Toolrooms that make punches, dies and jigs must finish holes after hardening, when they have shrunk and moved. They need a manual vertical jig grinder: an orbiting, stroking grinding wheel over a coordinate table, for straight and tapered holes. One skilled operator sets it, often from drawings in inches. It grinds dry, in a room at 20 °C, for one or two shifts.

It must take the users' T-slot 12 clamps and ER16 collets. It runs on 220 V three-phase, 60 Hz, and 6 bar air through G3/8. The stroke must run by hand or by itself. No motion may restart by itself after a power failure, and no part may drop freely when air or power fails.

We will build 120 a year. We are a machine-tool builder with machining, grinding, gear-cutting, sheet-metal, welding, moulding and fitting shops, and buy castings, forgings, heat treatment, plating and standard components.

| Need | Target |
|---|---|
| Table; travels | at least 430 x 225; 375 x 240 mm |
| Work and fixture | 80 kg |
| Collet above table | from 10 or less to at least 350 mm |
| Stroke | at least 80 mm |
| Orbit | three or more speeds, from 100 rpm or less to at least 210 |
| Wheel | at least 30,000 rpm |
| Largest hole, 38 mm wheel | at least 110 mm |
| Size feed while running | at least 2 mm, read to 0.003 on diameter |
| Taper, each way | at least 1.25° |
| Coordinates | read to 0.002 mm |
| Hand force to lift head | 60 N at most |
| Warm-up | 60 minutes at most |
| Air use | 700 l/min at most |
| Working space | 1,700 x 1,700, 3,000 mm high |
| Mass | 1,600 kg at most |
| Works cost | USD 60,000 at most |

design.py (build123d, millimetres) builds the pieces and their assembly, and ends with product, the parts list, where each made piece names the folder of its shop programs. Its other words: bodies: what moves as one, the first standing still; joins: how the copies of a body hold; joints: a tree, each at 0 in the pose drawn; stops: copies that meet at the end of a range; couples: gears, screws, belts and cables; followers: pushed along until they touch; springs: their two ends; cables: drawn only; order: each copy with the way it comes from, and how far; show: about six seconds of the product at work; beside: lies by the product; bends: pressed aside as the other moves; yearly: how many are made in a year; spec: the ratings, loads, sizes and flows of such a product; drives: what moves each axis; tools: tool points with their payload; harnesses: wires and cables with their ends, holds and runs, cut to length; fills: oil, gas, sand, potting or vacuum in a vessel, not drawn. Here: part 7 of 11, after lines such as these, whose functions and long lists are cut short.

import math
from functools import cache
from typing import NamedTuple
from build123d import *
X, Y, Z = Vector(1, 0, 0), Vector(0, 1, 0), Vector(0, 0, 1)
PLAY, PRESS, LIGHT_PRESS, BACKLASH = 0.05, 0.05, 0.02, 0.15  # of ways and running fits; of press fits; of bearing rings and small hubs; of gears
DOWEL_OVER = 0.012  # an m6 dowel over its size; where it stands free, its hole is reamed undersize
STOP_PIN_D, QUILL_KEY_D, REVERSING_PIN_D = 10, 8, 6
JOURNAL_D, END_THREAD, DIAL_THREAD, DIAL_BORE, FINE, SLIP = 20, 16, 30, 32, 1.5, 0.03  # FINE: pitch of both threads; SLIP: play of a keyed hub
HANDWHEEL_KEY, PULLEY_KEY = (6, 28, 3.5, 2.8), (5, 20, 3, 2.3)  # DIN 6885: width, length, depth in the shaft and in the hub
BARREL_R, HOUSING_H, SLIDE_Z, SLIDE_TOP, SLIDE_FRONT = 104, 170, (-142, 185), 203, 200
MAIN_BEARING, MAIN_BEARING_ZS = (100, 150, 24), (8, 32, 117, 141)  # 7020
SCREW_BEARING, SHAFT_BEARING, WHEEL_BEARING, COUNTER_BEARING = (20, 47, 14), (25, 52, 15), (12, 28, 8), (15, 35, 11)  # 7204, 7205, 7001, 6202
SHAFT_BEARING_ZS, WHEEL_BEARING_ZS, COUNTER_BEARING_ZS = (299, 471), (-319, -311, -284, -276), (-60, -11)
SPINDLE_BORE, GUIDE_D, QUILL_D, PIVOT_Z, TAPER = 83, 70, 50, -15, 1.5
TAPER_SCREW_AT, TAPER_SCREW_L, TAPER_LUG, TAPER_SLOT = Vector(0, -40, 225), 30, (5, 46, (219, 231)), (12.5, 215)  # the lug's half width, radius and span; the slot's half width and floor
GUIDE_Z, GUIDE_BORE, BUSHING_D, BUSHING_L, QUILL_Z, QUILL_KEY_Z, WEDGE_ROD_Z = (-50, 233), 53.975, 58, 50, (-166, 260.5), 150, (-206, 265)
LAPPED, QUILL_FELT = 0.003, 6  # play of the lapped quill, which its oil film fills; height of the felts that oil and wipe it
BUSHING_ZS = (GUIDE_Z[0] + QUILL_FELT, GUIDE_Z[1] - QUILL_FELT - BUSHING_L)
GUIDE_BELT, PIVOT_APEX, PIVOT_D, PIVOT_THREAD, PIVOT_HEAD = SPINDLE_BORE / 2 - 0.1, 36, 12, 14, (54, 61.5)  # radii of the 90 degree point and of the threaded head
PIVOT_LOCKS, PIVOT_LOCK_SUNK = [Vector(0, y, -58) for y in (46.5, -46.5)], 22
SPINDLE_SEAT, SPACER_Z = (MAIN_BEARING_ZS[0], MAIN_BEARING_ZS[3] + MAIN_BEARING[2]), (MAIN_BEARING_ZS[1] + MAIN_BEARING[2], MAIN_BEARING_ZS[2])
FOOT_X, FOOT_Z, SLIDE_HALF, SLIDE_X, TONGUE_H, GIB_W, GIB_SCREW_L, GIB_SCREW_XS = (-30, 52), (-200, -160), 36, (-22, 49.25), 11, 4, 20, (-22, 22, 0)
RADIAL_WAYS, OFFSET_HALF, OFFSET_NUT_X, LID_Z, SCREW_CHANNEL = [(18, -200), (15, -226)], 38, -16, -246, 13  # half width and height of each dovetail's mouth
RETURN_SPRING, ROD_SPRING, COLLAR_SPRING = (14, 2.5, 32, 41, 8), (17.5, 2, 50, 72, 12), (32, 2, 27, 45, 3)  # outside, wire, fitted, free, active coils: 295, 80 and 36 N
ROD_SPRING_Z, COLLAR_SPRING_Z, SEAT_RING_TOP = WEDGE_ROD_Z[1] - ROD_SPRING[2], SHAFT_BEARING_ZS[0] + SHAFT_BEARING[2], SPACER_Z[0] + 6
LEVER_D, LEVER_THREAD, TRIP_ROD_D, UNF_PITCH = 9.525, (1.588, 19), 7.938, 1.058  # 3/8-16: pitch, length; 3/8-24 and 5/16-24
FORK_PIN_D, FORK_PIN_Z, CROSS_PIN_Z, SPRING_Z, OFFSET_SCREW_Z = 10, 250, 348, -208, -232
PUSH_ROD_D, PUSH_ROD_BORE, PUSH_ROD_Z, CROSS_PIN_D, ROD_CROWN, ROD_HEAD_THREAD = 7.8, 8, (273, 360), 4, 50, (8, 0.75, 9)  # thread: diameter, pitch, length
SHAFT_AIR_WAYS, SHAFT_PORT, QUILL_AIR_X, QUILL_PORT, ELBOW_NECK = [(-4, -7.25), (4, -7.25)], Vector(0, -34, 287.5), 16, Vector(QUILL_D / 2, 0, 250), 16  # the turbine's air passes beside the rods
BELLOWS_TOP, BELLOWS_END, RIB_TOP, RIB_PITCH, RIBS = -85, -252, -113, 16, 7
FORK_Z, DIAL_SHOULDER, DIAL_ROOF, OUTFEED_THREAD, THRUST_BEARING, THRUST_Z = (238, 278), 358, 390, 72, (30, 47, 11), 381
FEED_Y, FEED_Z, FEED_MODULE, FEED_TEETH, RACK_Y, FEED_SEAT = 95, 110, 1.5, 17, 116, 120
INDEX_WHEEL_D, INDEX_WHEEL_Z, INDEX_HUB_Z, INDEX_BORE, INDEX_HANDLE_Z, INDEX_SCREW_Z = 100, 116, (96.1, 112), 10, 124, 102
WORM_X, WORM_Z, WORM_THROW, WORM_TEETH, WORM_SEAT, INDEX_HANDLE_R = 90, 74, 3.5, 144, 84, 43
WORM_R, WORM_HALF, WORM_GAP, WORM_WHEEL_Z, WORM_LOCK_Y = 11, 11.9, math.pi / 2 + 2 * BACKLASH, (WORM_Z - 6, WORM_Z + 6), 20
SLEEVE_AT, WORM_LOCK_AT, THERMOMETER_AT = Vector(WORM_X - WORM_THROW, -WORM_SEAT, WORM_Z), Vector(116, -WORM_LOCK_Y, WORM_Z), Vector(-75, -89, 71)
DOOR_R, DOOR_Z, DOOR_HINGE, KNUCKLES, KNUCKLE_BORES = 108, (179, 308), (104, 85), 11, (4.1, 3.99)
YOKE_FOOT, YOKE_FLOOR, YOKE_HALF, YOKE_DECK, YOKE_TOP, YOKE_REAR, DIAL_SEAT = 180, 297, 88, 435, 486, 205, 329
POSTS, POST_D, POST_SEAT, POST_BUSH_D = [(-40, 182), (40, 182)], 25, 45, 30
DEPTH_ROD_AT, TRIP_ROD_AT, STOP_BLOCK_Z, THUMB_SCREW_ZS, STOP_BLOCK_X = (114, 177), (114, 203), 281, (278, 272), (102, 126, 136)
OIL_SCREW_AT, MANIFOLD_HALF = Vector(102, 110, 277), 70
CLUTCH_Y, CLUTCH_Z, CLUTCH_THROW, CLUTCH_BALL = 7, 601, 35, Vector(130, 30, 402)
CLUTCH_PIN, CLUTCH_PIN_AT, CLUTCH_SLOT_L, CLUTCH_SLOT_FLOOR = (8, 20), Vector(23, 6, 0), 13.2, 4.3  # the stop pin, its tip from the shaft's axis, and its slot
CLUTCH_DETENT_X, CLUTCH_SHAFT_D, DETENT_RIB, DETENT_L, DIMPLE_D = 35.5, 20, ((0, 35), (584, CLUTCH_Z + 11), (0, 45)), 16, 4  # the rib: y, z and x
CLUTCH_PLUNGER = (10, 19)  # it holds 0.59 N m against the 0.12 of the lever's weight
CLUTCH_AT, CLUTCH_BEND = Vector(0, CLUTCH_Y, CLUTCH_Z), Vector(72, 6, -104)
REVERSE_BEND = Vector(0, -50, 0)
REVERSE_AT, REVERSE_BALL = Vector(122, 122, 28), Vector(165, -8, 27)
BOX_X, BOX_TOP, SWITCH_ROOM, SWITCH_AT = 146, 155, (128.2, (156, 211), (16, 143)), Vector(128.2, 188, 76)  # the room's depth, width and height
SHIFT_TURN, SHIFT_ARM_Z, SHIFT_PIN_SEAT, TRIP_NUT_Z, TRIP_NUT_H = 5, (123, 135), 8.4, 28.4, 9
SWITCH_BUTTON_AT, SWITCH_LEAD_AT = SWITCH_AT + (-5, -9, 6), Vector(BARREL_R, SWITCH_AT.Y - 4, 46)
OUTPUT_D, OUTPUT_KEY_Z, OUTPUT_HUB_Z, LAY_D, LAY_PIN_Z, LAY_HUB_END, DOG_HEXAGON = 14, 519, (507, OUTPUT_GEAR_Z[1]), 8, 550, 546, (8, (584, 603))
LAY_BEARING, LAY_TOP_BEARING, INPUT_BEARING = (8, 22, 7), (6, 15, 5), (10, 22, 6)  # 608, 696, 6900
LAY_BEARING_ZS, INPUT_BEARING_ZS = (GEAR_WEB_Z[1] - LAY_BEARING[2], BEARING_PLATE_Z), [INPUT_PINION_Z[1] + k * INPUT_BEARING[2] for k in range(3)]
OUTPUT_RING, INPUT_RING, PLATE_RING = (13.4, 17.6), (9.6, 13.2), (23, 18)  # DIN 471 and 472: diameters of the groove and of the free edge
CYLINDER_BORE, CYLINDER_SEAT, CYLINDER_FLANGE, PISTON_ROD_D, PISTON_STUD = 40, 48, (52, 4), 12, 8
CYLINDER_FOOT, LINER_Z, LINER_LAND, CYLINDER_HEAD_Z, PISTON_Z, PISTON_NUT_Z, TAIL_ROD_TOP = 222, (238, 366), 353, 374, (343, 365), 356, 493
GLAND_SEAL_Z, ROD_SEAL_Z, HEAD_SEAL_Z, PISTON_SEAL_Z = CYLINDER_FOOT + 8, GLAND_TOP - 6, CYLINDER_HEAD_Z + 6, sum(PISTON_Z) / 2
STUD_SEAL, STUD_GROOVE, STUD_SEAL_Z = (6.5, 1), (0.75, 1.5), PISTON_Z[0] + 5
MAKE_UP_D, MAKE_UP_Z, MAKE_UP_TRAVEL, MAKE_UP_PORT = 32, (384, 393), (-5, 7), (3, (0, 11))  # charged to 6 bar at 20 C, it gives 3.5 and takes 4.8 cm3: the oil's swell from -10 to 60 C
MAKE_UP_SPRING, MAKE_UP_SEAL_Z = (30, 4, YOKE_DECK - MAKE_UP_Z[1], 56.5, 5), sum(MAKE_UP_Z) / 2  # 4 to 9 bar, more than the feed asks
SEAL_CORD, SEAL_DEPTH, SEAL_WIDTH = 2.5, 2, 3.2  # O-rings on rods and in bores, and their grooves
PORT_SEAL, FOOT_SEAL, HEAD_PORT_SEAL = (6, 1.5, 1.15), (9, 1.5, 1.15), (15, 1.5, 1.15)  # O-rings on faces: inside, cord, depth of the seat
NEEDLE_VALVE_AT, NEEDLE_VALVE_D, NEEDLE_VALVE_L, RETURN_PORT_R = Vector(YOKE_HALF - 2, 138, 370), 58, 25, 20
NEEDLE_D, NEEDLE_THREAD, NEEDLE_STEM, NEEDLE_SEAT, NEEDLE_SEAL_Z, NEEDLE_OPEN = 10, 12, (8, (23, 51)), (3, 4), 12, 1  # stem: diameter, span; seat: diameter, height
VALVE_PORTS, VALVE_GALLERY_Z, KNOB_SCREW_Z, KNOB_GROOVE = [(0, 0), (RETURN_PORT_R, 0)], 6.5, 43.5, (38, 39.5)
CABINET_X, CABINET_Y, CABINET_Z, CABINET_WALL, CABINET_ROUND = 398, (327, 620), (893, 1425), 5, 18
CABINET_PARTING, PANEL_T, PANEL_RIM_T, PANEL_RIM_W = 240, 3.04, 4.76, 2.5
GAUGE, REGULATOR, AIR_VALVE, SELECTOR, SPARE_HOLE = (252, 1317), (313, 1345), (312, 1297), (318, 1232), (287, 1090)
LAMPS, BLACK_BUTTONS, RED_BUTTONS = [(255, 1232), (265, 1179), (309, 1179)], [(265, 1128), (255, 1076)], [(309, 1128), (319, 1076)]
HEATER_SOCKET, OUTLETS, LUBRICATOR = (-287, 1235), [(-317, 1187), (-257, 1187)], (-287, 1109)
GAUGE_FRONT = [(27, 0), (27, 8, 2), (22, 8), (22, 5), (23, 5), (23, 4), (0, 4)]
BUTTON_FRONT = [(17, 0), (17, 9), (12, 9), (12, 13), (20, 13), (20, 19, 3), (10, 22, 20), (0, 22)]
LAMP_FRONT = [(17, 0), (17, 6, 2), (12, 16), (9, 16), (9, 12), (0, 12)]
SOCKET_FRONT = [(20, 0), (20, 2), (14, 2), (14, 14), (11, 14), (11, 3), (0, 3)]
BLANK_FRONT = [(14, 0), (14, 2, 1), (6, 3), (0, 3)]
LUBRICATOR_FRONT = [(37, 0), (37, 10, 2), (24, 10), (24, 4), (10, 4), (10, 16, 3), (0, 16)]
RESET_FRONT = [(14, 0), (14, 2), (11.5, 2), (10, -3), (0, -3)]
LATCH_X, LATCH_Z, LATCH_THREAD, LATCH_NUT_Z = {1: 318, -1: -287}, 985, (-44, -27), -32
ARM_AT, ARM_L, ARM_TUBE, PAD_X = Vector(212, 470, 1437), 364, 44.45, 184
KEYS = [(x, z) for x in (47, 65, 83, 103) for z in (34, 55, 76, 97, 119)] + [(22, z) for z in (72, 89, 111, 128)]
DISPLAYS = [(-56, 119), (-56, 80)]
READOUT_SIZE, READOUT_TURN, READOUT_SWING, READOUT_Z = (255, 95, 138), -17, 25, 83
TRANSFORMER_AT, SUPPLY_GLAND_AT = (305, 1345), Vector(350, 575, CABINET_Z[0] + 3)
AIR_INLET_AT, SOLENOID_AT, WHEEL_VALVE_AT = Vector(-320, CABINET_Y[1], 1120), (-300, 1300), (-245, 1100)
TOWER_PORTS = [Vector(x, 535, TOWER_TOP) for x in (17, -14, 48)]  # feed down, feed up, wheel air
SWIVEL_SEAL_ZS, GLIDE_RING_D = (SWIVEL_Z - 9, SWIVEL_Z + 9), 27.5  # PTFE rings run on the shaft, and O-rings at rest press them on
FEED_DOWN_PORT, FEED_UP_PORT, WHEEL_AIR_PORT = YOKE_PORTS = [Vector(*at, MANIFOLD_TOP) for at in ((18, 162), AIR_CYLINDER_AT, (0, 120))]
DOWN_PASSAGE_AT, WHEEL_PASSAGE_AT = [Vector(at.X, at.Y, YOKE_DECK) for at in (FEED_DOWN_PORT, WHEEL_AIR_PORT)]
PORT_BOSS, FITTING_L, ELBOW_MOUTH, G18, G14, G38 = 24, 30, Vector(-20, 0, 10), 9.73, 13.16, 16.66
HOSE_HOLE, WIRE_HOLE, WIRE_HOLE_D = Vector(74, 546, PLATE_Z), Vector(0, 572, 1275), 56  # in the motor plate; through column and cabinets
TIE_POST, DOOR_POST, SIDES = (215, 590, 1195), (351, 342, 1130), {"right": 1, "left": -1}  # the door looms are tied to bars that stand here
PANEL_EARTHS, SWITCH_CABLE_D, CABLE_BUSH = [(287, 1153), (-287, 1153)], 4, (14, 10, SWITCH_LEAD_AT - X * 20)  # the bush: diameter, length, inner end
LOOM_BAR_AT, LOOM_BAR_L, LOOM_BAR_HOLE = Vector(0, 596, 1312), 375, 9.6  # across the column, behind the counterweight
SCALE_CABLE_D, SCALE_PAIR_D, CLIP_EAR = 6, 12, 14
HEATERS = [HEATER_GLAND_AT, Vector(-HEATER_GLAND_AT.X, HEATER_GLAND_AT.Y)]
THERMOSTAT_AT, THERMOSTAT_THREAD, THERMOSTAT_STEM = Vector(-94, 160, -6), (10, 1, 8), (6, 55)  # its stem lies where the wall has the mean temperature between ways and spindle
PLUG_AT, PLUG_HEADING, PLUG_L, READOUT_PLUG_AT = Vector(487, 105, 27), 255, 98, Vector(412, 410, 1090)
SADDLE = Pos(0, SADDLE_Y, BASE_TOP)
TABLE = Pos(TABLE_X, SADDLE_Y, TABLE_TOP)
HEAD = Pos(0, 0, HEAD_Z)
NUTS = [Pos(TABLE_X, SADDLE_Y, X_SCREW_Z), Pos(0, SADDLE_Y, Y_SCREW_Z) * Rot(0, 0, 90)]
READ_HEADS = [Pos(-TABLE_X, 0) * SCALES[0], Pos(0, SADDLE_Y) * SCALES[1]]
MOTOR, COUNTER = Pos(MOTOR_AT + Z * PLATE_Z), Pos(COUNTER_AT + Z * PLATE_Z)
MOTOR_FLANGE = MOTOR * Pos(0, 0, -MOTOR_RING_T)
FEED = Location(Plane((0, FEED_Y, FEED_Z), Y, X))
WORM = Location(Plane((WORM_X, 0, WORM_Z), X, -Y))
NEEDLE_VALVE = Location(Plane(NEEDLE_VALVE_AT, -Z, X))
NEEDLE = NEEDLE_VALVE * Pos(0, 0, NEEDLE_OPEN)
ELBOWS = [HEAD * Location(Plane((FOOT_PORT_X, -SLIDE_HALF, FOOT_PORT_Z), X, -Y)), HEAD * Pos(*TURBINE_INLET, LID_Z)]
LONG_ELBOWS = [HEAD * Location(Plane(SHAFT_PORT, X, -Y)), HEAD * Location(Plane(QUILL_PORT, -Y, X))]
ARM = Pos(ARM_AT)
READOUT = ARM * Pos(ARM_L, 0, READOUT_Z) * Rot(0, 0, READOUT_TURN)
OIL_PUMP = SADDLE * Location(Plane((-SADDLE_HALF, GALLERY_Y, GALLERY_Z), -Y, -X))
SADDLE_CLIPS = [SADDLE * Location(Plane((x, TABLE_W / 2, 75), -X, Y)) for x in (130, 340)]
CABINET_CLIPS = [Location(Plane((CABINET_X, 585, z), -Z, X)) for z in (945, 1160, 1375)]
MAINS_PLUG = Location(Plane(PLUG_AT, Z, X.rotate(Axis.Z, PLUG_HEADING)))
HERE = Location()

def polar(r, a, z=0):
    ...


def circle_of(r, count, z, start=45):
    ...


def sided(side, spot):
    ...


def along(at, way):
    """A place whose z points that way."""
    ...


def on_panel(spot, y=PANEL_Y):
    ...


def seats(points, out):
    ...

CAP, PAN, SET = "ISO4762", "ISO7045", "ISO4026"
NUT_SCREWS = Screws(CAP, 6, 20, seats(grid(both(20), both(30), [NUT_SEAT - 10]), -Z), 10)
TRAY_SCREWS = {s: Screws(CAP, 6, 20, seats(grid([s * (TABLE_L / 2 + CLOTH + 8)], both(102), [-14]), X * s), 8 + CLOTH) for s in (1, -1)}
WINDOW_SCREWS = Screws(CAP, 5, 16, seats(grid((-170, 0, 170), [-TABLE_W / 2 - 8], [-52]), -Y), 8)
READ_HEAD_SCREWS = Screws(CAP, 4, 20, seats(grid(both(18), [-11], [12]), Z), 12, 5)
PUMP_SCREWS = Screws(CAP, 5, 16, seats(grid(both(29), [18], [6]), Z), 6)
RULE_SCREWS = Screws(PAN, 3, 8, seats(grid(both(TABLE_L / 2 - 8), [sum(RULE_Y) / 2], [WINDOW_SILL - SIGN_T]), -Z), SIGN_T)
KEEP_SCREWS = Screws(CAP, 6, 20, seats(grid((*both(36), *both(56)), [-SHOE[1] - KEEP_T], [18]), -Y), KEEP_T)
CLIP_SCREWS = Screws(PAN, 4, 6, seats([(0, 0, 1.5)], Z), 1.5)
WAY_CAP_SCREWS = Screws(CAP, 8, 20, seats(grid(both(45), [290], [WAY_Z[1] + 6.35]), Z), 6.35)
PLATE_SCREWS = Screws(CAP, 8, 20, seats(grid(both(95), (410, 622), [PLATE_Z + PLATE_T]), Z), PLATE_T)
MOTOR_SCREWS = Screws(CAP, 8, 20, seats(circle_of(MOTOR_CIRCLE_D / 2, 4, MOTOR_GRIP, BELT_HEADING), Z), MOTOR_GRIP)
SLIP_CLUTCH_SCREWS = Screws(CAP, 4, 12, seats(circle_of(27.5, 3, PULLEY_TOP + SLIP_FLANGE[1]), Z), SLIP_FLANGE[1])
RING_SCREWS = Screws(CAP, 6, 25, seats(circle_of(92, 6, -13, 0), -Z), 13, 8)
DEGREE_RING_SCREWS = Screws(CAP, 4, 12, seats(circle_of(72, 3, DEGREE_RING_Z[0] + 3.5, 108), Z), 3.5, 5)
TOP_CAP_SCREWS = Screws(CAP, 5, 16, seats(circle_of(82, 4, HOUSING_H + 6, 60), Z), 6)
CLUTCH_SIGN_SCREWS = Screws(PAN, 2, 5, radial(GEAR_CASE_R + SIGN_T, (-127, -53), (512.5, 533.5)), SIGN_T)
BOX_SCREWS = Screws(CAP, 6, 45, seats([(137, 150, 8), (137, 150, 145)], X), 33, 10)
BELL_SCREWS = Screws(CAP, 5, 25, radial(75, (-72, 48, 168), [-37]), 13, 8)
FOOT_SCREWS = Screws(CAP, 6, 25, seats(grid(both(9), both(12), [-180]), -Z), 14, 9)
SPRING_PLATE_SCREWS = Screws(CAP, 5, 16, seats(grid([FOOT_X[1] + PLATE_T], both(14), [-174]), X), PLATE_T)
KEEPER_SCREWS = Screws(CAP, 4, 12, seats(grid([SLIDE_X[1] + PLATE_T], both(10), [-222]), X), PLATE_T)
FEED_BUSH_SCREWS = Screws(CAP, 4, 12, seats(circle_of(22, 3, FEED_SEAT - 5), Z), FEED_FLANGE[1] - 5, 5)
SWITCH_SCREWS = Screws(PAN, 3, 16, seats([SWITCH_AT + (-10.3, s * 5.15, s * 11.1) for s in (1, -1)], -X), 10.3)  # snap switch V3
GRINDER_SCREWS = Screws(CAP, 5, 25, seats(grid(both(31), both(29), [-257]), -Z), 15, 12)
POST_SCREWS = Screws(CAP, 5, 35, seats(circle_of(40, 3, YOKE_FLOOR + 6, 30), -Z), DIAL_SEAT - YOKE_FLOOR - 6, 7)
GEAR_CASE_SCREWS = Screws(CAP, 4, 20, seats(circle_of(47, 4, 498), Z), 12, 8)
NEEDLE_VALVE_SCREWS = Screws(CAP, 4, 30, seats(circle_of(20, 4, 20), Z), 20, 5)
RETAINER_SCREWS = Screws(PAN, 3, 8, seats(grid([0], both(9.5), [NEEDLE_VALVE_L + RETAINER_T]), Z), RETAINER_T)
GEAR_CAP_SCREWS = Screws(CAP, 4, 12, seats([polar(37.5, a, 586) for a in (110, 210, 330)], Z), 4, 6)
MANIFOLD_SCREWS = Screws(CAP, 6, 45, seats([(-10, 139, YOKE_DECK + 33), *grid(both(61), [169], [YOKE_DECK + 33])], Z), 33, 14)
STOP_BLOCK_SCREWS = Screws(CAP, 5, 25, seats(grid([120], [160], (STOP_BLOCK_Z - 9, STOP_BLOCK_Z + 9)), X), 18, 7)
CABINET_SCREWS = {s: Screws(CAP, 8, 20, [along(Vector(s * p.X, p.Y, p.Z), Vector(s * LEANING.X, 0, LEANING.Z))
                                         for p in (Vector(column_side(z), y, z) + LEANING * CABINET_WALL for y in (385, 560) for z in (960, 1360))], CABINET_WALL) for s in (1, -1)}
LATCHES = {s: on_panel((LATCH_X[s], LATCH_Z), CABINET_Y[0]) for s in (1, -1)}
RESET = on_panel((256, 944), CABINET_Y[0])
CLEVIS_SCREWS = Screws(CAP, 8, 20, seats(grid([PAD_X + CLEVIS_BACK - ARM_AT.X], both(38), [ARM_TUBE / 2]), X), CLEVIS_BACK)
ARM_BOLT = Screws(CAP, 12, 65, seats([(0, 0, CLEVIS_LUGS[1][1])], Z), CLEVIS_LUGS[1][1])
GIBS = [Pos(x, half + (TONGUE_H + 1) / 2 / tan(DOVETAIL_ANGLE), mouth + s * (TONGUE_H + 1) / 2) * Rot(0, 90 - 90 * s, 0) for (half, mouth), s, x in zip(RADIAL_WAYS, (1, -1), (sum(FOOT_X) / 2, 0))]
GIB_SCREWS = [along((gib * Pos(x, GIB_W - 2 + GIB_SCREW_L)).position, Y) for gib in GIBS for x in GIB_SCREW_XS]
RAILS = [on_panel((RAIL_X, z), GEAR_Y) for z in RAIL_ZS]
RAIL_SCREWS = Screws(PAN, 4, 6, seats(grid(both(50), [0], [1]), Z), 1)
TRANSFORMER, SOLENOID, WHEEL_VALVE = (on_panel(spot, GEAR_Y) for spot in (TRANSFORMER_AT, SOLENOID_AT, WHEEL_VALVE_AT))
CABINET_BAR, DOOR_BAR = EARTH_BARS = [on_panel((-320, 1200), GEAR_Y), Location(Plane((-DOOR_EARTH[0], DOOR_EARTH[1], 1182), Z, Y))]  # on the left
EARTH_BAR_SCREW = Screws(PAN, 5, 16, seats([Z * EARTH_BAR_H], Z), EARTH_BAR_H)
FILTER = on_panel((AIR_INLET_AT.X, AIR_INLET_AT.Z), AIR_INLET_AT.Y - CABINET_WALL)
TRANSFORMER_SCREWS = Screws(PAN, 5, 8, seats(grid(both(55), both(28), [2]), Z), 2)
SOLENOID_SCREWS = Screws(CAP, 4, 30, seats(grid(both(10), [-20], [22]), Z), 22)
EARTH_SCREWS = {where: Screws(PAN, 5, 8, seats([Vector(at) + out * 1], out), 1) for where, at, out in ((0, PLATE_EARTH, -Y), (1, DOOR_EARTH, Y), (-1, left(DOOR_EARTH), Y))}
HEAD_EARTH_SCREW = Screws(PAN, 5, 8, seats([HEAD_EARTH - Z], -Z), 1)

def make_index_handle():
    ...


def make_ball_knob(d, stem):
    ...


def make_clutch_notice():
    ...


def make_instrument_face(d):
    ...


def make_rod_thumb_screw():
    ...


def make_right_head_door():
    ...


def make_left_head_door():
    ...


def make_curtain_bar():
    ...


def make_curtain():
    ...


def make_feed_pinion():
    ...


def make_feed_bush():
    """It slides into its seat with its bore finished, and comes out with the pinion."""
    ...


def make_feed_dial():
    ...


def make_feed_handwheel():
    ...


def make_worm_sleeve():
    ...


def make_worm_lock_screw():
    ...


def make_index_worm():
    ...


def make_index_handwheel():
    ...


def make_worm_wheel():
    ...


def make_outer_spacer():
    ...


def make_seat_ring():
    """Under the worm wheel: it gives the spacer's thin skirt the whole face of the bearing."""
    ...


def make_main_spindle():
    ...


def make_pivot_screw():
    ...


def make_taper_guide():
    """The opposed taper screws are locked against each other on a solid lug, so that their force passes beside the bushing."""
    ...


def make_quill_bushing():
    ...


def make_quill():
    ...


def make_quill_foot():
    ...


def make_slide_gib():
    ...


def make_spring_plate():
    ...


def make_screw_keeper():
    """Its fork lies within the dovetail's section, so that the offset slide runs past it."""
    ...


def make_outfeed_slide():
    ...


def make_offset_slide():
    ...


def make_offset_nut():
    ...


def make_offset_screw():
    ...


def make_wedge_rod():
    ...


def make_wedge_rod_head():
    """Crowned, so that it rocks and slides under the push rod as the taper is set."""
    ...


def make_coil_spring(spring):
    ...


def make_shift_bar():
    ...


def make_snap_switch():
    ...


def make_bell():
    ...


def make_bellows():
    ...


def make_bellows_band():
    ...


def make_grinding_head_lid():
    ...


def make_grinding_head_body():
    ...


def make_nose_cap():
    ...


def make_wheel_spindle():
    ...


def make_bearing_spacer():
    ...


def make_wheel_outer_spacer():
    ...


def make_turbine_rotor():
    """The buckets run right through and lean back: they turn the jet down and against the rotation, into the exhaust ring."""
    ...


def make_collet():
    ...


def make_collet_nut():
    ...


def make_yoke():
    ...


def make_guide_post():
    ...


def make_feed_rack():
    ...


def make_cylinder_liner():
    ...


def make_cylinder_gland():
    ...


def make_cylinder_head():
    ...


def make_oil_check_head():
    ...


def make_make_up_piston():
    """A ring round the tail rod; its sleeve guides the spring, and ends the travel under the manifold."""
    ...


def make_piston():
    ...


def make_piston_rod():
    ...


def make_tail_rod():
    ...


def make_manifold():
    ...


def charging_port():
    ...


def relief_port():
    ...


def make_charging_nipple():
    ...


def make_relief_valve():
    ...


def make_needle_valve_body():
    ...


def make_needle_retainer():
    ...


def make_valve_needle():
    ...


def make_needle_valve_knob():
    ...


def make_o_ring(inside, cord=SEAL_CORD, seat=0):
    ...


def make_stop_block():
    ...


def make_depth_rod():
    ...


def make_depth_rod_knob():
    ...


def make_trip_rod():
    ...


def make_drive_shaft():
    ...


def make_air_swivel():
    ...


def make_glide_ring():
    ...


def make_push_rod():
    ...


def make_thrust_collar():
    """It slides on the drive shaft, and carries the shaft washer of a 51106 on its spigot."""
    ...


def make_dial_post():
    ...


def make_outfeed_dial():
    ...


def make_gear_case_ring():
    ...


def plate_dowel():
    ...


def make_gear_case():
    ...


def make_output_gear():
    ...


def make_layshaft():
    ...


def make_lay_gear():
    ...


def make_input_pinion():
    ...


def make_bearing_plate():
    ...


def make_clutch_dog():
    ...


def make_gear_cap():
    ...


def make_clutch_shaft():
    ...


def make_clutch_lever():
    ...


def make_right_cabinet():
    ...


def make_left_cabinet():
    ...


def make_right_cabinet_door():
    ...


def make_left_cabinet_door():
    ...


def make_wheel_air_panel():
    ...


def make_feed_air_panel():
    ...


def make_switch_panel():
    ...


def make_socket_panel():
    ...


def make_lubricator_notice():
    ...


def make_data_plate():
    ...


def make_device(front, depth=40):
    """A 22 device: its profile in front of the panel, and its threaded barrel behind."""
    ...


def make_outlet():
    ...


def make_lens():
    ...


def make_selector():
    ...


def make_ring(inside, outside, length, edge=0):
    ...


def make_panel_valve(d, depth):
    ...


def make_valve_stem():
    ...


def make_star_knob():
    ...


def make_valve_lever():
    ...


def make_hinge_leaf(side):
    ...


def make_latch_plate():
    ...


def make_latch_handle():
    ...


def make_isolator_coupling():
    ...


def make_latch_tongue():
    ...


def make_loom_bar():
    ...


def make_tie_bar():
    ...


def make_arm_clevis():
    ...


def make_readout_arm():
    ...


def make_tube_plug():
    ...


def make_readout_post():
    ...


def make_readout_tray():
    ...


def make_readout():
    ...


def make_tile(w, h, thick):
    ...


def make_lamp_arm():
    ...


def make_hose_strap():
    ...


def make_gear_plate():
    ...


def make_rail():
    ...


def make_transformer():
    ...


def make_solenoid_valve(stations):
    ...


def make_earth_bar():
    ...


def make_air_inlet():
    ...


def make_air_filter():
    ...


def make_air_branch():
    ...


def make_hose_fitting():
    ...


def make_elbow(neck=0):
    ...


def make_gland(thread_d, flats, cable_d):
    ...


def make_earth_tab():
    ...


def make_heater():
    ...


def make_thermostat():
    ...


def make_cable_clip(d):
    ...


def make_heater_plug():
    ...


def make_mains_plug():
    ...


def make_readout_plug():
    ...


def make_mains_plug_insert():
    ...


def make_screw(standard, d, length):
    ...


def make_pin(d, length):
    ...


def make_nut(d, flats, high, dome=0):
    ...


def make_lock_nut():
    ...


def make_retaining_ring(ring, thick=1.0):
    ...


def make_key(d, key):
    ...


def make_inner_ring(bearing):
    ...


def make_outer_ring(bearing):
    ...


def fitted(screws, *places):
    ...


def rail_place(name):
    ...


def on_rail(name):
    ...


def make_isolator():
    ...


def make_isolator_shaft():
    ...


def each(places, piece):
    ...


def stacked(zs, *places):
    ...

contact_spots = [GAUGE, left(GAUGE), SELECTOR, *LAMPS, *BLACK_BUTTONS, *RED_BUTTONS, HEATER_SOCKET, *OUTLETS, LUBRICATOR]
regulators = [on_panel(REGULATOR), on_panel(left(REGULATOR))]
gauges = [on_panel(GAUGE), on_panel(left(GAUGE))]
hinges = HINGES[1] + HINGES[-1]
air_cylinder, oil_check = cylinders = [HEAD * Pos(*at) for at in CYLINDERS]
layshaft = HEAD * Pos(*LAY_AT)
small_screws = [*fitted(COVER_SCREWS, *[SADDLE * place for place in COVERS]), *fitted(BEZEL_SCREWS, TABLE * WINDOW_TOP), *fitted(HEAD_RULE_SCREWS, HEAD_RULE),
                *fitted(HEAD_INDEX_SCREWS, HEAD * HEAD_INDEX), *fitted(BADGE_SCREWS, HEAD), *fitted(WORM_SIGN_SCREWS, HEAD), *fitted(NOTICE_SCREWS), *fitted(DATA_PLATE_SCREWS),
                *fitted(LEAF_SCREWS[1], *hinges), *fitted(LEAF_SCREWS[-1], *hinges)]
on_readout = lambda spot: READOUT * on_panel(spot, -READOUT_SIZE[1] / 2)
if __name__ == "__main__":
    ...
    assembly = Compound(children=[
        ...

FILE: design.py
        HEAD * along(CLUTCH_AT + (CLUTCH_DETENT_X, CLUTCH_SHAFT_D / 2 - SLIP + CLUTCH_PLUNGER[1], 0), Y) * make_screw(SET, *CLUTCH_PLUNGER),  # Clutch plunger-1
        HEAD * make_shift_bar(),  # Shift bar-1
        HEAD * along((*DEPTH_ROD_AT, BOX_TOP + SHIFT_PIN_SEAT), -Z) * make_pin(5, 28),  # Shift pin-1
        HEAD * make_snap_switch(),  # Reversing switch-1
        HEAD * along(SWITCH_BUTTON_AT, Y) * make_pin(3, 7.5),  # Reversing switch button-1
        *fitted(SWITCH_SCREWS, HEAD),  # Reversing switch screw
        HEAD * along(REVERSE_BALL, REVERSE_BALL - REVERSE_AT - REVERSE_BEND) * make_ball_knob(26, LEVER_D),  # Reversing ball-1
        HEAD * make_curtain(),  # Curtain-1
        HEAD * make_curtain_bar(),  # Curtain bar-1
        HEAD * FEED * make_feed_pinion(),  # Feed pinion-1
        HEAD * FEED * make_feed_bush(),  # Feed bush-1
        HEAD * FEED * make_feed_dial(),  # Feed dial-1
        HEAD * FEED * make_feed_handwheel(),  # Feed handwheel-1
        HEAD * WORM * make_worm_sleeve(),  # Worm sleeve-1
        HEAD * WORM * make_index_worm(),  # Index worm-1
        HEAD * WORM * make_index_handwheel(),  # Index handwheel-1
        HEAD * WORM * Pos(0, 0, 112) * make_nut(8, 13, 6.5, 16),  # Index nut-1
        HEAD * WORM * along((0, 12, INDEX_SCREW_Z), Y) * make_screw(SET, 5, 8),  # Index set screw-1
        HEAD * WORM * Pos(0, -INDEX_HANDLE_R, INDEX_HANDLE_Z) * make_index_handle(),  # Index handle-1
        HEAD * along((SLEEVE_AT.X + 12.5, -WORM_LOCK_Y, WORM_Z), X) * make_worm_lock_screw(),  # Worm lock screw-1

        HEAD * make_main_spindle(),  # Main spindle-1
        *each(stacked(MAIN_BEARING_ZS, HEAD), make_inner_ring(MAIN_BEARING)),  # Main bearing inner
        *each(stacked(MAIN_BEARING_ZS, HEAD), make_outer_ring(MAIN_BEARING)),  # Main bearing outer
        HEAD * make_worm_wheel(),  # Worm wheel-1
        HEAD * along((MAIN_BEARING[0] / 2 + 6, 0, 100), X) * make_screw(SET, 6, 6),  # Worm wheel screw-1
        HEAD * make_outer_spacer(),  # Outer spacer-1
        HEAD * make_seat_ring(),  # Seat ring-1
        HEAD * Pos(0, 0, SPINDLE_SEAT[1]) * make_ring(100, 130, 18),  # Spindle nut-1
        HEAD * make_taper_guide(),  # Taper guide-1
        *each(stacked(BUSHING_ZS, HEAD), make_quill_bushing()),  # Quill bushing
        *each(stacked((GUIDE_Z[0], GUIDE_Z[1] - QUILL_FELT), HEAD), make_ring(QUILL_D, BUSHING_D + PRESS, QUILL_FELT)),  # Quill felt
        *each([HEAD * along(Z * PIVOT_Z, Y * s) for s in (1, -1)], make_pivot_screw()),  # Pivot screw
        *each([HEAD * along((0, at.Y, PIVOT_Z - PIVOT_D / 2 - 10), -Z) for at in PIVOT_LOCKS], make_screw(SET, 5, 10)),  # Pivot lock screw
        *each([HEAD * along(TAPER_SCREW_AT + X * s * (TAPER_LUG[0] + TAPER_SCREW_L), X * s) for s in (1, -1)], make_screw(SET, 8, TAPER_SCREW_L)),  # Taper screw
        HEAD * along((0, 21.5, QUILL_KEY_Z), Y) * make_pin(QUILL_KEY_D + DOWEL_OVER, 12),  # Quill key-1
        HEAD * make_quill(),  # Quill-1
        HEAD * make_quill_foot(),  # Quill foot-1
        HEAD * make_wedge_rod(),  # Wedge rod-1
        HEAD * Pos(0, 0, WEDGE_ROD_Z[1]) * make_wedge_rod_head(),  # Wedge rod head-1
        HEAD * Pos(0, 0, ROD_SPRING_Z) * make_coil_spring(ROD_SPRING),  # Rod spring-1
        HEAD * Pos(QUILL_AIR_X, 0, QUILL_Z[0] - FOOT_SEAL[2]) * make_o_ring(*FOOT_SEAL),  # Foot seal-1
        HEAD * make_outfeed_slide(),  # Outfeed slide-1
        HEAD * along((FOOT_X[1] - RETURN_SPRING[2], 0, SPRING_Z), X) * make_coil_spring(RETURN_SPRING),  # Return spring-1
        HEAD * make_spring_plate(),  # Spring plate-1
        HEAD * make_offset_slide(),  # Offset slide-1
        HEAD * along((0, 0, OFFSET_SCREW_Z), -X) * make_offset_screw(),  # Offset screw-1
        HEAD * Pos(OFFSET_NUT_X, 0) * make_offset_nut(),  # Offset nut-1
        HEAD * make_screw_keeper(),  # Screw keeper-1
        *each([HEAD * gib for gib in GIBS], make_slide_gib()),  # Slide gib
        *each([HEAD * seat for seat in GIB_SCREWS[:-1]], make_screw(SET, 6, GIB_SCREW_L)),  # Slide gib screw
        *each([HEAD * along((seat.position.X, SLIDE_HALF, seat.position.Z), Y) for seat in GIB_SCREWS[:-1]], make_nut(6, 10, 3)),  # Gib lock nut
        HEAD * GIB_SCREWS[-1] * make_screw(SET, 6, GIB_SCREW_L),  # Offset lock screw-1
        HEAD * make_grinding_head_lid(),  # Grinding head lid-1
        HEAD * make_grinding_head_body(),  # Grinding head body-1
        *each(stacked(WHEEL_BEARING_ZS, HEAD), make_inner_ring(WHEEL_BEARING)),  # Wheel bearing inner
        *each(stacked(WHEEL_BEARING_ZS, HEAD), make_outer_ring(WHEEL_BEARING)),  # Wheel bearing outer
        HEAD * make_wheel_spindle(),  # Wheel spindle-1
        HEAD * make_bearing_spacer(),  # Bearing spacer-1
        HEAD * make_wheel_outer_spacer(),  # Wheel outer spacer-1
        HEAD * make_turbine_rotor(),  # Turbine rotor-1
        HEAD * make_nose_cap(),  # Nose cap-1
        HEAD * make_collet(),  # Collet-1
        HEAD * make_collet_nut(),  # Collet nut-1
        HEAD * make_bell(),  # Bell-1
        HEAD * make_bellows(),  # Bellows-1
        HEAD * Pos(0, 0, BELLOWS_END) * make_bellows_band(),  # Bellows band-1
        *each(ELBOWS, make_elbow()),  # Elbow
        *each(LONG_ELBOWS, make_elbow(ELBOW_NECK)),  # Long elbow

        HEAD * make_yoke(),  # Yoke-1
        HEAD * make_air_swivel(),  # Air swivel-1
        *each(stacked(SWIVEL_SEAL_ZS, HEAD), make_o_ring(GLIDE_RING_D)),  # Swivel seal
        *each(stacked([z - 1.5 for z in SWIVEL_SEAL_ZS], HEAD), make_glide_ring()),  # Swivel glide ring

        *each([HEAD * Pos(*at, HOUSING_H) for at in POSTS], make_guide_post()),  # Guide post
        *each([HEAD * Pos(*at, z) for z in (YOKE_FOOT, 300) for at in POSTS], make_ring(POST_D + LIGHT_PRESS, POST_BUSH_D + LIGHT_PRESS, 30)),  # Post bush
        HEAD * Pos(0, RACK_Y, 0) * make_feed_rack(),  # Feed rack-1
        *each(cylinders, make_cylinder_gland()),  # Cylinder gland
        *each(cylinders, make_cylinder_liner()),  # Cylinder liner
        air_cylinder * make_cylinder_head(),  # Cylinder head-1
        oil_check * make_oil_check_head(),  # Oil check head-1
        oil_check * make_make_up_piston(),  # Make up piston-1
        oil_check * Pos(0, 0, MAKE_UP_SEAL_Z) * make_o_ring(MAKE_UP_D - 2 * SEAL_DEPTH),  # Make up seal-1
        oil_check * Pos(0, 0, MAKE_UP_Z[1]) * make_coil_spring(MAKE_UP_SPRING),  # Make up spring-1
        *each(stacked([STUD_SEAL_Z], *cylinders), make_o_ring(*STUD_SEAL)),  # Stud seal
        *each(cylinders, make_piston_rod()),  # Piston rod
        *each(cylinders, make_piston()),  # Piston
        air_cylinder * Pos(0, 0, PISTON_NUT_Z) * make_nut(PISTON_STUD, 13, 6.8),  # Piston nut-1
        oil_check * make_tail_rod(),  # Tail rod-1
        *each(stacked([PISTON_SEAL_Z], *cylinders), make_o_ring(CYLINDER_BORE - 2 * SEAL_DEPTH)),  # Piston seal
        *each(stacked((GLAND_SEAL_Z, HEAD_SEAL_Z), *cylinders), make_o_ring(CYLINDER_SEAT - 2 * SEAL_DEPTH)),  # Cylinder seal
        *each([*stacked([ROD_SEAL_Z], *cylinders), oil_check * Pos(0, 0, MAKE_UP_SEAL_Z)], make_o_ring(PISTON_ROD_D)),  # Rod seal
        HEAD * make_manifold(),  # Manifold-1
        *each([HEAD * Pos(DOWN_PASSAGE_AT), *(HEAD * NEEDLE_VALVE * Pos(*at) for at in VALVE_PORTS)], make_o_ring(*PORT_SEAL)),  # Port seal
        *each([air_cylinder * Pos(0, 0, YOKE_DECK), HEAD * Pos(WHEEL_PASSAGE_AT)], make_o_ring(*HEAD_PORT_SEAL)),  # Head port seal
        HEAD * NEEDLE_VALVE * make_needle_valve_body(),  # Needle valve body-1
        HEAD * NEEDLE_VALVE * along((0.5 - NEEDLE_VALVE_D / 2, 0, VALVE_GALLERY_Z), -X) * make_screw(SET, 5, 5),  # Filler plug-1
        HEAD * NEEDLE_VALVE * Location(Plane(charging_port()[0], Z, X)) * make_charging_nipple(),  # Charging nipple-1
        HEAD * NEEDLE_VALVE * Location(Plane(relief_port()[0], X, Y)) * make_relief_valve(),  # Relief valve-1
        HEAD * NEEDLE * make_valve_needle(),  # Valve needle-1
        HEAD * NEEDLE_VALVE * make_needle_retainer(),  # Needle retainer-1
        HEAD * NEEDLE * Pos(0, 0, NEEDLE_SEAL_Z) * make_o_ring(NEEDLE_D - 2 * SEAL_DEPTH),  # Needle seal-1
        HEAD * NEEDLE * make_needle_valve_knob(),  # Needle valve knob-1
        HEAD * NEEDLE * along((-(NEEDLE_STEM[0] - SLIP) / 2 - 25, 0, KNOB_SCREW_Z), -X) * make_screw(SET, 5, 25),  # Knob set screw-1
        HEAD * make_stop_block(),  # Stop block-1
        HEAD * Pos(*DEPTH_ROD_AT) * make_depth_rod(),  # Depth rod-1
        HEAD * Pos(*TRIP_ROD_AT) * make_trip_rod(),  # Trip rod-1
        HEAD * Pos(*DEPTH_ROD_AT, 322) * make_depth_rod_knob(),  # Depth rod knob-1
        HEAD * Pos(*TRIP_ROD_AT, TRIP_NUT_Z) * make_nut(TRIP_ROD_D, 12.7, TRIP_NUT_H),  # Trip nut-1
        *each([HEAD * along((x + d / 2 + 19, y, z), X) for (x, y), d, z in zip((DEPTH_ROD_AT, TRIP_ROD_AT), (LEVER_D, TRIP_ROD_D), THUMB_SCREW_ZS)], make_rod_thumb_screw()),  # Rod thumb screw
        HEAD * make_right_head_door(),  # Right head door-1
        HEAD * make_left_head_door(),  # Left head door-1
        *each([HEAD * Pos(s * DOOR_HINGE[0], DOOR_HINGE[1], DOOR_Z[0]) for s in (1, -1)], make_pin(4, 140)),  # Head door pin
        HEAD * make_drive_shaft(),  # Drive shaft-1
        *each([HEAD * along((*at, FORK_Z[1]), -Z) for at in SHAFT_AIR_WAYS], make_screw(SET, 6, 6)),  # Shaft plug
        *each([HEAD * along((0, s * 13.5, FORK_PIN_Z), Y * s) for s in (1, -1)], make_pin(FORK_PIN_D, 20)),  # Fork pin
        *each(stacked(SHAFT_BEARING_ZS, HEAD), make_inner_ring(SHAFT_BEARING)),  # Shaft bearing inner
        *each(stacked(SHAFT_BEARING_ZS, HEAD), make_outer_ring(SHAFT_BEARING)),  # Shaft bearing outer
        HEAD * Pos(0, 0, YOKE_TOP) * make_ring(25, 38, 9),  # Shaft nut-1
        HEAD * make_push_rod(),  # Push rod-1
        HEAD * make_thrust_collar(),  # Thrust collar-1
        HEAD * Pos(0, 0, COLLAR_SPRING_Z) * make_coil_spring(COLLAR_SPRING),  # Collar spring-1
        HEAD * along((-20, 0, CROSS_PIN_Z), X) * make_pin(CROSS_PIN_D, 40),  # Cross pin-1
        HEAD * Pos(0, 0, THRUST_Z) * make_ring(THRUST_BEARING[0], THRUST_BEARING[1], THRUST_BEARING[2] / 2, 0.6),  # Thrust bearing lower-1
        HEAD * Pos(0, 0, THRUST_Z + THRUST_BEARING[2] / 2) * make_ring(THRUST_BEARING[0] + 2, THRUST_BEARING[1], THRUST_BEARING[2] / 2, 0.6),  # Thrust bearing upper-1
        HEAD * make_dial_post(),  # Dial post-1
        *fitted(POST_SCREWS, HEAD),  # Dial post screw
        HEAD * make_outfeed_dial(),  # Outfeed dial-1
        HEAD * make_gear_case_ring(),  # Gear case ring-1
        HEAD * make_gear_case(),  # Gear case-1
        HEAD * make_clutch_notice(),  # Clutch notice-1
        *fitted(CLUTCH_SIGN_SCREWS, HEAD),  # Clutch notice screw
        HEAD * make_output_gear(),  # Output gear-1
        HEAD * Pos(0, 0, OUTPUT_KEY_Z) * make_key(OUTPUT_D, PULLEY_KEY),  # Output gear key-1
        HEAD * Pos(0, 0, OUTPUT_HUB_Z[1]) * make_retaining_ring(OUTPUT_RING),  # Output gear clip-1
        layshaft * make_layshaft(),  # Layshaft-1
        layshaft * make_lay_gear(),  # Lay gear-1
        layshaft * along((-7, 0, LAY_PIN_Z), X) * make_ring(1.8, 3, 14),  # Lay gear pin-1
        layshaft * Pos(0, 0, LAY_BEARING_ZS[0]) * make_inner_ring(LAY_BEARING),  # Layshaft bearing inner-1
        layshaft * Pos(0, 0, LAY_BEARING_ZS[1]) * make_inner_ring(LAY_TOP_BEARING),  # Layshaft top bearing inner-1
        layshaft * Pos(0, 0, LAY_BEARING_ZS[0]) * make_outer_ring(LAY_BEARING),  # Layshaft bearing outer-1
        layshaft * Pos(0, 0, LAY_BEARING_ZS[1]) * make_outer_ring(LAY_TOP_BEARING),  # Layshaft top bearing outer-1
        HEAD * make_input_pinion(),  # Input pinion-1
        *each(stacked(INPUT_BEARING_ZS[:2], HEAD), make_inner_ring(INPUT_BEARING)),  # Input bearing inner
        *each(stacked(INPUT_BEARING_ZS[:2], HEAD), make_outer_ring(INPUT_BEARING)),  # Input bearing outer
        HEAD * Pos(0, 0, INPUT_BEARING_ZS[2]) * make_retaining_ring(INPUT_RING),  # Input pinion clip-1
        HEAD * Pos(0, 0, INPUT_BEARING_ZS[2]) * Rot(0, 0, 180) * make_retaining_ring(PLATE_RING),  # Input bearing clip-1
        HEAD * make_bearing_plate(),  # Bearing plate-1
        HEAD * along(*plate_dowel()) * make_pin(4, 16),  # Bearing plate dowel-1
        HEAD * make_clutch_dog(),  # Clutch dog-1
        HEAD * make_gear_cap(),  # Gear cap-1
        HEAD * Pos(CLUTCH_AT) * Rot(-CLUTCH_THROW / 2, 0, 0) * make_clutch_shaft(),  # Clutch shaft-1
        HEAD * along(CLUTCH_AT + CLUTCH_PIN_AT, Y) * make_pin(*CLUTCH_PIN),  # Clutch pin-1
        HEAD * Pos(CLUTCH_AT) * make_clutch_lever(),  # Clutch lever-1
        HEAD * along(CLUTCH_BALL, CLUTCH_BALL - CLUTCH_AT - CLUTCH_BEND) * make_ball_knob(35, LEVER_D),  # Clutch ball-1

        HERE * make_right_cabinet(),  # Right cabinet-1
        HERE * make_left_cabinet(),  # Left cabinet-1
        HERE * make_right_cabinet_door(),  # Right cabinet door-1
        HERE * make_left_cabinet_door(),  # Left cabinet door-1
        *each(hinges, make_hinge_leaf(1)),  # Fixed hinge leaf
        *each(hinges, make_hinge_leaf(-1)),  # Door hinge leaf
        *each(LATCHES.values(), make_latch_plate()),  # Latch plate
        *each(LATCHES.values(), make_latch_handle()),  # Latch handle
        *each(LATCHES.values(), make_latch_tongue()),  # Latch tongue
        *each(stacked([LATCH_NUT_Z], *LATCHES.values()), make_nut(8, 13, 4)),  # Latch nut
        HERE * make_wheel_air_panel(),  # Wheel air panel-1
        HERE * make_switch_panel(),  # Switch panel-1
        HERE * make_feed_air_panel(),  # Feed air panel-1
        HERE * make_socket_panel(),  # Socket panel-1
        *each(gauges, make_device(GAUGE_FRONT)),  # Gauge
        *each(stacked([4], *gauges), make_instrument_face(46)),  # Gauge face
        on_panel(SELECTOR) * make_selector(),  # Selector-1
        *each(map(on_panel, LAMPS), make_device(LAMP_FRONT)),  # Pilot lamp
        *each(stacked([12], *map(on_panel, LAMPS)), make_lens()),  # Pilot lens
        *each(map(on_panel, BLACK_BUTTONS), make_device(BUTTON_FRONT)),  # Start button
        *each(map(on_panel, RED_BUTTONS), make_device(BUTTON_FRONT)),  # Stop button
        on_panel(HEATER_SOCKET) * make_device(SOCKET_FRONT),  # Heater socket-1
        *each(map(on_panel, OUTLETS), make_outlet()),  # Outlet
        on_panel(LUBRICATOR) * make_device(LUBRICATOR_FRONT),  # Lubricator-1
        RESET * make_device(RESET_FRONT, 20),  # Reset button-1
        on_panel(SPARE_HOLE) * make_device(BLANK_FRONT, 12),  # Blanking plug-1
        *each([*stacked([-PANEL_T - 6], *map(on_panel, contact_spots)), RESET * Pos(0, 0, -CABINET_WALL - 6), *regulators, on_panel(AIR_VALVE), *stacked([-PANEL_T - 6], on_panel(SPARE_HOLE))], make_ring(22, 29, 6)),  # Panel nut
        *each(regulators, make_panel_valve(44, 75)),  # Regulator
        *each(regulators, make_valve_stem()),  # Regulator stem
        *each(regulators, make_star_knob()),  # Star knob
        on_panel(AIR_VALVE) * make_panel_valve(32, 50),  # Air valve-1
        on_panel(AIR_VALVE) * make_valve_stem(),  # Air valve stem-1
        on_panel(AIR_VALVE) * make_valve_lever(),  # Air valve lever-1
        HERE * make_lubricator_notice(),  # Lubricator notice-1
        HERE * make_data_plate(),  # Data plate-1
        ARM * make_arm_clevis(),  # Arm clevis-1
        ARM * make_readout_arm(),  # Readout arm-1
        ARM * along((ARM_L + 32, 0, ARM_TUBE / 2), X) * make_tube_plug(),  # Tube plug-1
        *fitted(ARM_BOLT, ARM),  # Arm bolt
        *each([ARM * Pos(0, 0, ARM_TUBE), ARM * Pos(ARM_L, 0, -0.5)], make_ring(13, 24, 0.5)),  # Wave washer
        READOUT * make_readout_post(),  # Readout post-1
        ARM * Pos(ARM_L, 0, -0.5) * Rot(180, 0, 0) * make_lock_nut(),  # Readout post nut-1
        READOUT * make_readout_tray(),  # Readout tray-1
        READOUT * make_readout(),  # Readout-1
        *each(map(on_readout, KEYS), make_tile(15, 16, 3)),  # Readout key
        *each(map(on_readout, DISPLAYS), make_tile(112, 22, 0.5)),  # Readout display
        Pos(PAD_X, 395, 1498) * make_lamp_arm(),  # Lamp arm-1
        HERE * make_hose_strap(),  # Hose strap-1
        ARM * Pos(polar(11, READOUT_TURN, ARM_TUBE - 3) + X * ARM_L) * make_pin(3, 6),  # Readout stop pin-1

        HERE * make_gear_plate(),  # Gear plate-1
        *each(RAILS, make_rail()),  # Rail
        on_rail("Main fuses"),  # Main fuses-1
        rail_place("Isolator") * make_isolator(),  # Isolator-1
        LATCHES[1] * make_isolator_shaft(),  # Isolator shaft-1
        LATCHES[1] * make_isolator_coupling(),  # Isolator coupling-1
        on_rail("Supply terminals"),  # Supply terminals-1
        on_rail("Contactor"),  # Contactor-1
        on_rail("Overload relay"),  # Overload relay-1
        on_rail("Feed relay"),  # Feed relay-1
        on_rail("Control terminals"),  # Control terminals-1
        on_rail("Control fuse"),  # Control fuse-1
        TRANSFORMER * make_transformer(),  # Transformer-1
        *fitted(TRANSFORMER_SCREWS, TRANSFORMER),  # Transformer screw
        SOLENOID * make_solenoid_valve(2),  # Solenoid valve-1
        WHEEL_VALVE * make_solenoid_valve(1),  # Wheel air solenoid-1
        *each(EARTH_BARS, make_earth_bar()),  # Earth bar
        *fitted(EARTH_BAR_SCREW, *EARTH_BARS),  # Earth bar screw
        along(AIR_INLET_AT, Y) * make_air_inlet(),  # Air inlet-1
        FILTER * make_air_filter(),  # Air filter-1
        FILTER * Pos(0, 0, 50) * make_air_branch(),  # Air branch-1
        *each([*map(Pos, TOWER_PORTS), *(HEAD * Pos(at) for at in YOKE_PORTS)], make_hose_fitting()),  # Hose fitting
        *each(seats([at - Z * PORT_BOSS for at in TOWER_PORTS], -Z), make_hose_fitting()),  # Tube fitting
        along(SUPPLY_GLAND_AT, -Z) * make_gland(32, 36, 20),  # Supply gland-1
        *each([HEAD * along(at, -Z) for at in HEATERS], make_heater()),  # Heater
        HEAD * along(THERMOSTAT_AT, -Z) * make_thermostat(),  # Thermostat-1
        *each([along(sided(s, spot), out) for spot, out in ((DOOR_POST, Y), (TIE_POST, -Y)) for s in (1, -1)], make_tie_bar()),  # Tie bar
        along(LOOM_BAR_AT, X) * make_loom_bar(),  # Loom bar-1
        *[*(screw for screws in EARTH_SCREWS.values() for screw in fitted(screws)), *fitted(HEAD_EARTH_SCREW, HEAD)],  # Earth screw
        *each(stacked([-1], *[screws.seats[0] for screws in EARTH_SCREWS.values()], HEAD * HEAD_EARTH_SCREW.seats[0]), make_ring(5.3, 10, 1)),  # Earth washer
        *each([along(WIRE_HOLE + X * s * 167, X * s) for s in (1, -1)], make_ring(WIRE_HOLE_D - 3, WIRE_HOLE_D + 0.04, 32)),  # Wall bush
        *each([along(on_panel(spot, CABINET_Y[0]).position, Y) for spot in PANEL_EARTHS], make_earth_tab()),  # Earth tab
        HEAD * along(CABLE_BUSH[2], X) * make_ring(SWITCH_CABLE_D, CABLE_BUSH[0] + 0.04, CABLE_BUSH[1]),  # Cable bush-1
        SADDLE_CLIPS[0] * make_cable_clip(SCALE_CABLE_D),  # Small cable clip-1
        *each([SADDLE_CLIPS[1], *CABINET_CLIPS], make_cable_clip(SCALE_PAIR_D)),  # Cable clip
        MAINS_PLUG * make_mains_plug(),  # Mains plug-1
        MAINS_PLUG * make_mains_plug_insert(),  # Mains plug insert-1
        *each([MAINS_PLUG * Pos(at) for at in circle_of(9, 4, PLUG_L + 12)], make_pin(4, 20)),  # Mains plug pin
        along(READOUT_PLUG_AT, -Z) * make_readout_plug(),  # Readout plug-1
        on_panel(HEATER_SOCKET) * along((0, 0, 41), -Z) * make_heater_plug(),  # Heater plug-1
        *[*fitted(SLIP_CLUTCH_SCREWS, COUNTER), *fitted(FEED_BUSH_SCREWS, HEAD * FEED), *fitted(KEEPER_SCREWS, HEAD), *fitted(DEGREE_RING_SCREWS, HEAD), *fitted(GEAR_CAP_SCREWS, HEAD)],  # Cap screw M4x12
        *[*fitted(READ_HEAD_SCREWS, *READ_HEADS), *fitted(GEAR_CASE_SCREWS, HEAD)],  # Cap screw M4x20
        *[*fitted(NEEDLE_VALVE_SCREWS, HEAD * NEEDLE_VALVE), *fitted(SOLENOID_SCREWS, SOLENOID, WHEEL_VALVE)],  # Cap screw M4x30
        *[*fitted(PUMP_SCREWS, OIL_PUMP), *fitted(WINDOW_SCREWS, TABLE), *fitted(TOP_CAP_SCREWS, HEAD), *fitted(SPRING_PLATE_SCREWS, HEAD)],  # Cap screw M5x16
        *[*fitted(GRINDER_SCREWS, HEAD), *fitted(BELL_SCREWS, HEAD), *fitted(STOP_BLOCK_SCREWS, HEAD)],  # Cap screw M5x25
        *[*fitted(KEEP_SCREWS, SADDLE), *fitted(NUT_SCREWS, *NUTS), *fitted(TRAY_SCREWS[1], TABLE), *fitted(TRAY_SCREWS[-1], TABLE)],  # Cap screw M6x20
        *[*fitted(RING_SCREWS, HEAD), *fitted(FOOT_SCREWS, HEAD)],  # Cap screw M6x25
        *[*fitted(BOX_SCREWS, HEAD), *fitted(MANIFOLD_SCREWS, HEAD)],  # Cap screw M6x45
        *[*fitted(PLATE_SCREWS), *fitted(MOTOR_SCREWS, MOTOR_FLANGE), *fitted(WAY_CAP_SCREWS), *fitted(CABINET_SCREWS[1]), *fitted(CABINET_SCREWS[-1]), *fitted(CLEVIS_SCREWS, ARM)],  # Cap screw M8x20

        *small_screws,  # Pan screw M3x6
        *[*fitted(RULE_SCREWS, TABLE), *fitted(RETAINER_SCREWS, HEAD * NEEDLE_VALVE)],  # Pan screw M3x8
        *[HEAD * along(OIL_SCREW_AT, X) * make_screw(PAN, 4, 6), *fitted(RAIL_SCREWS, *RAILS), *fitted(CLIP_SCREWS, *SADDLE_CLIPS, *CABINET_CLIPS)],  # Pan screw M4x6
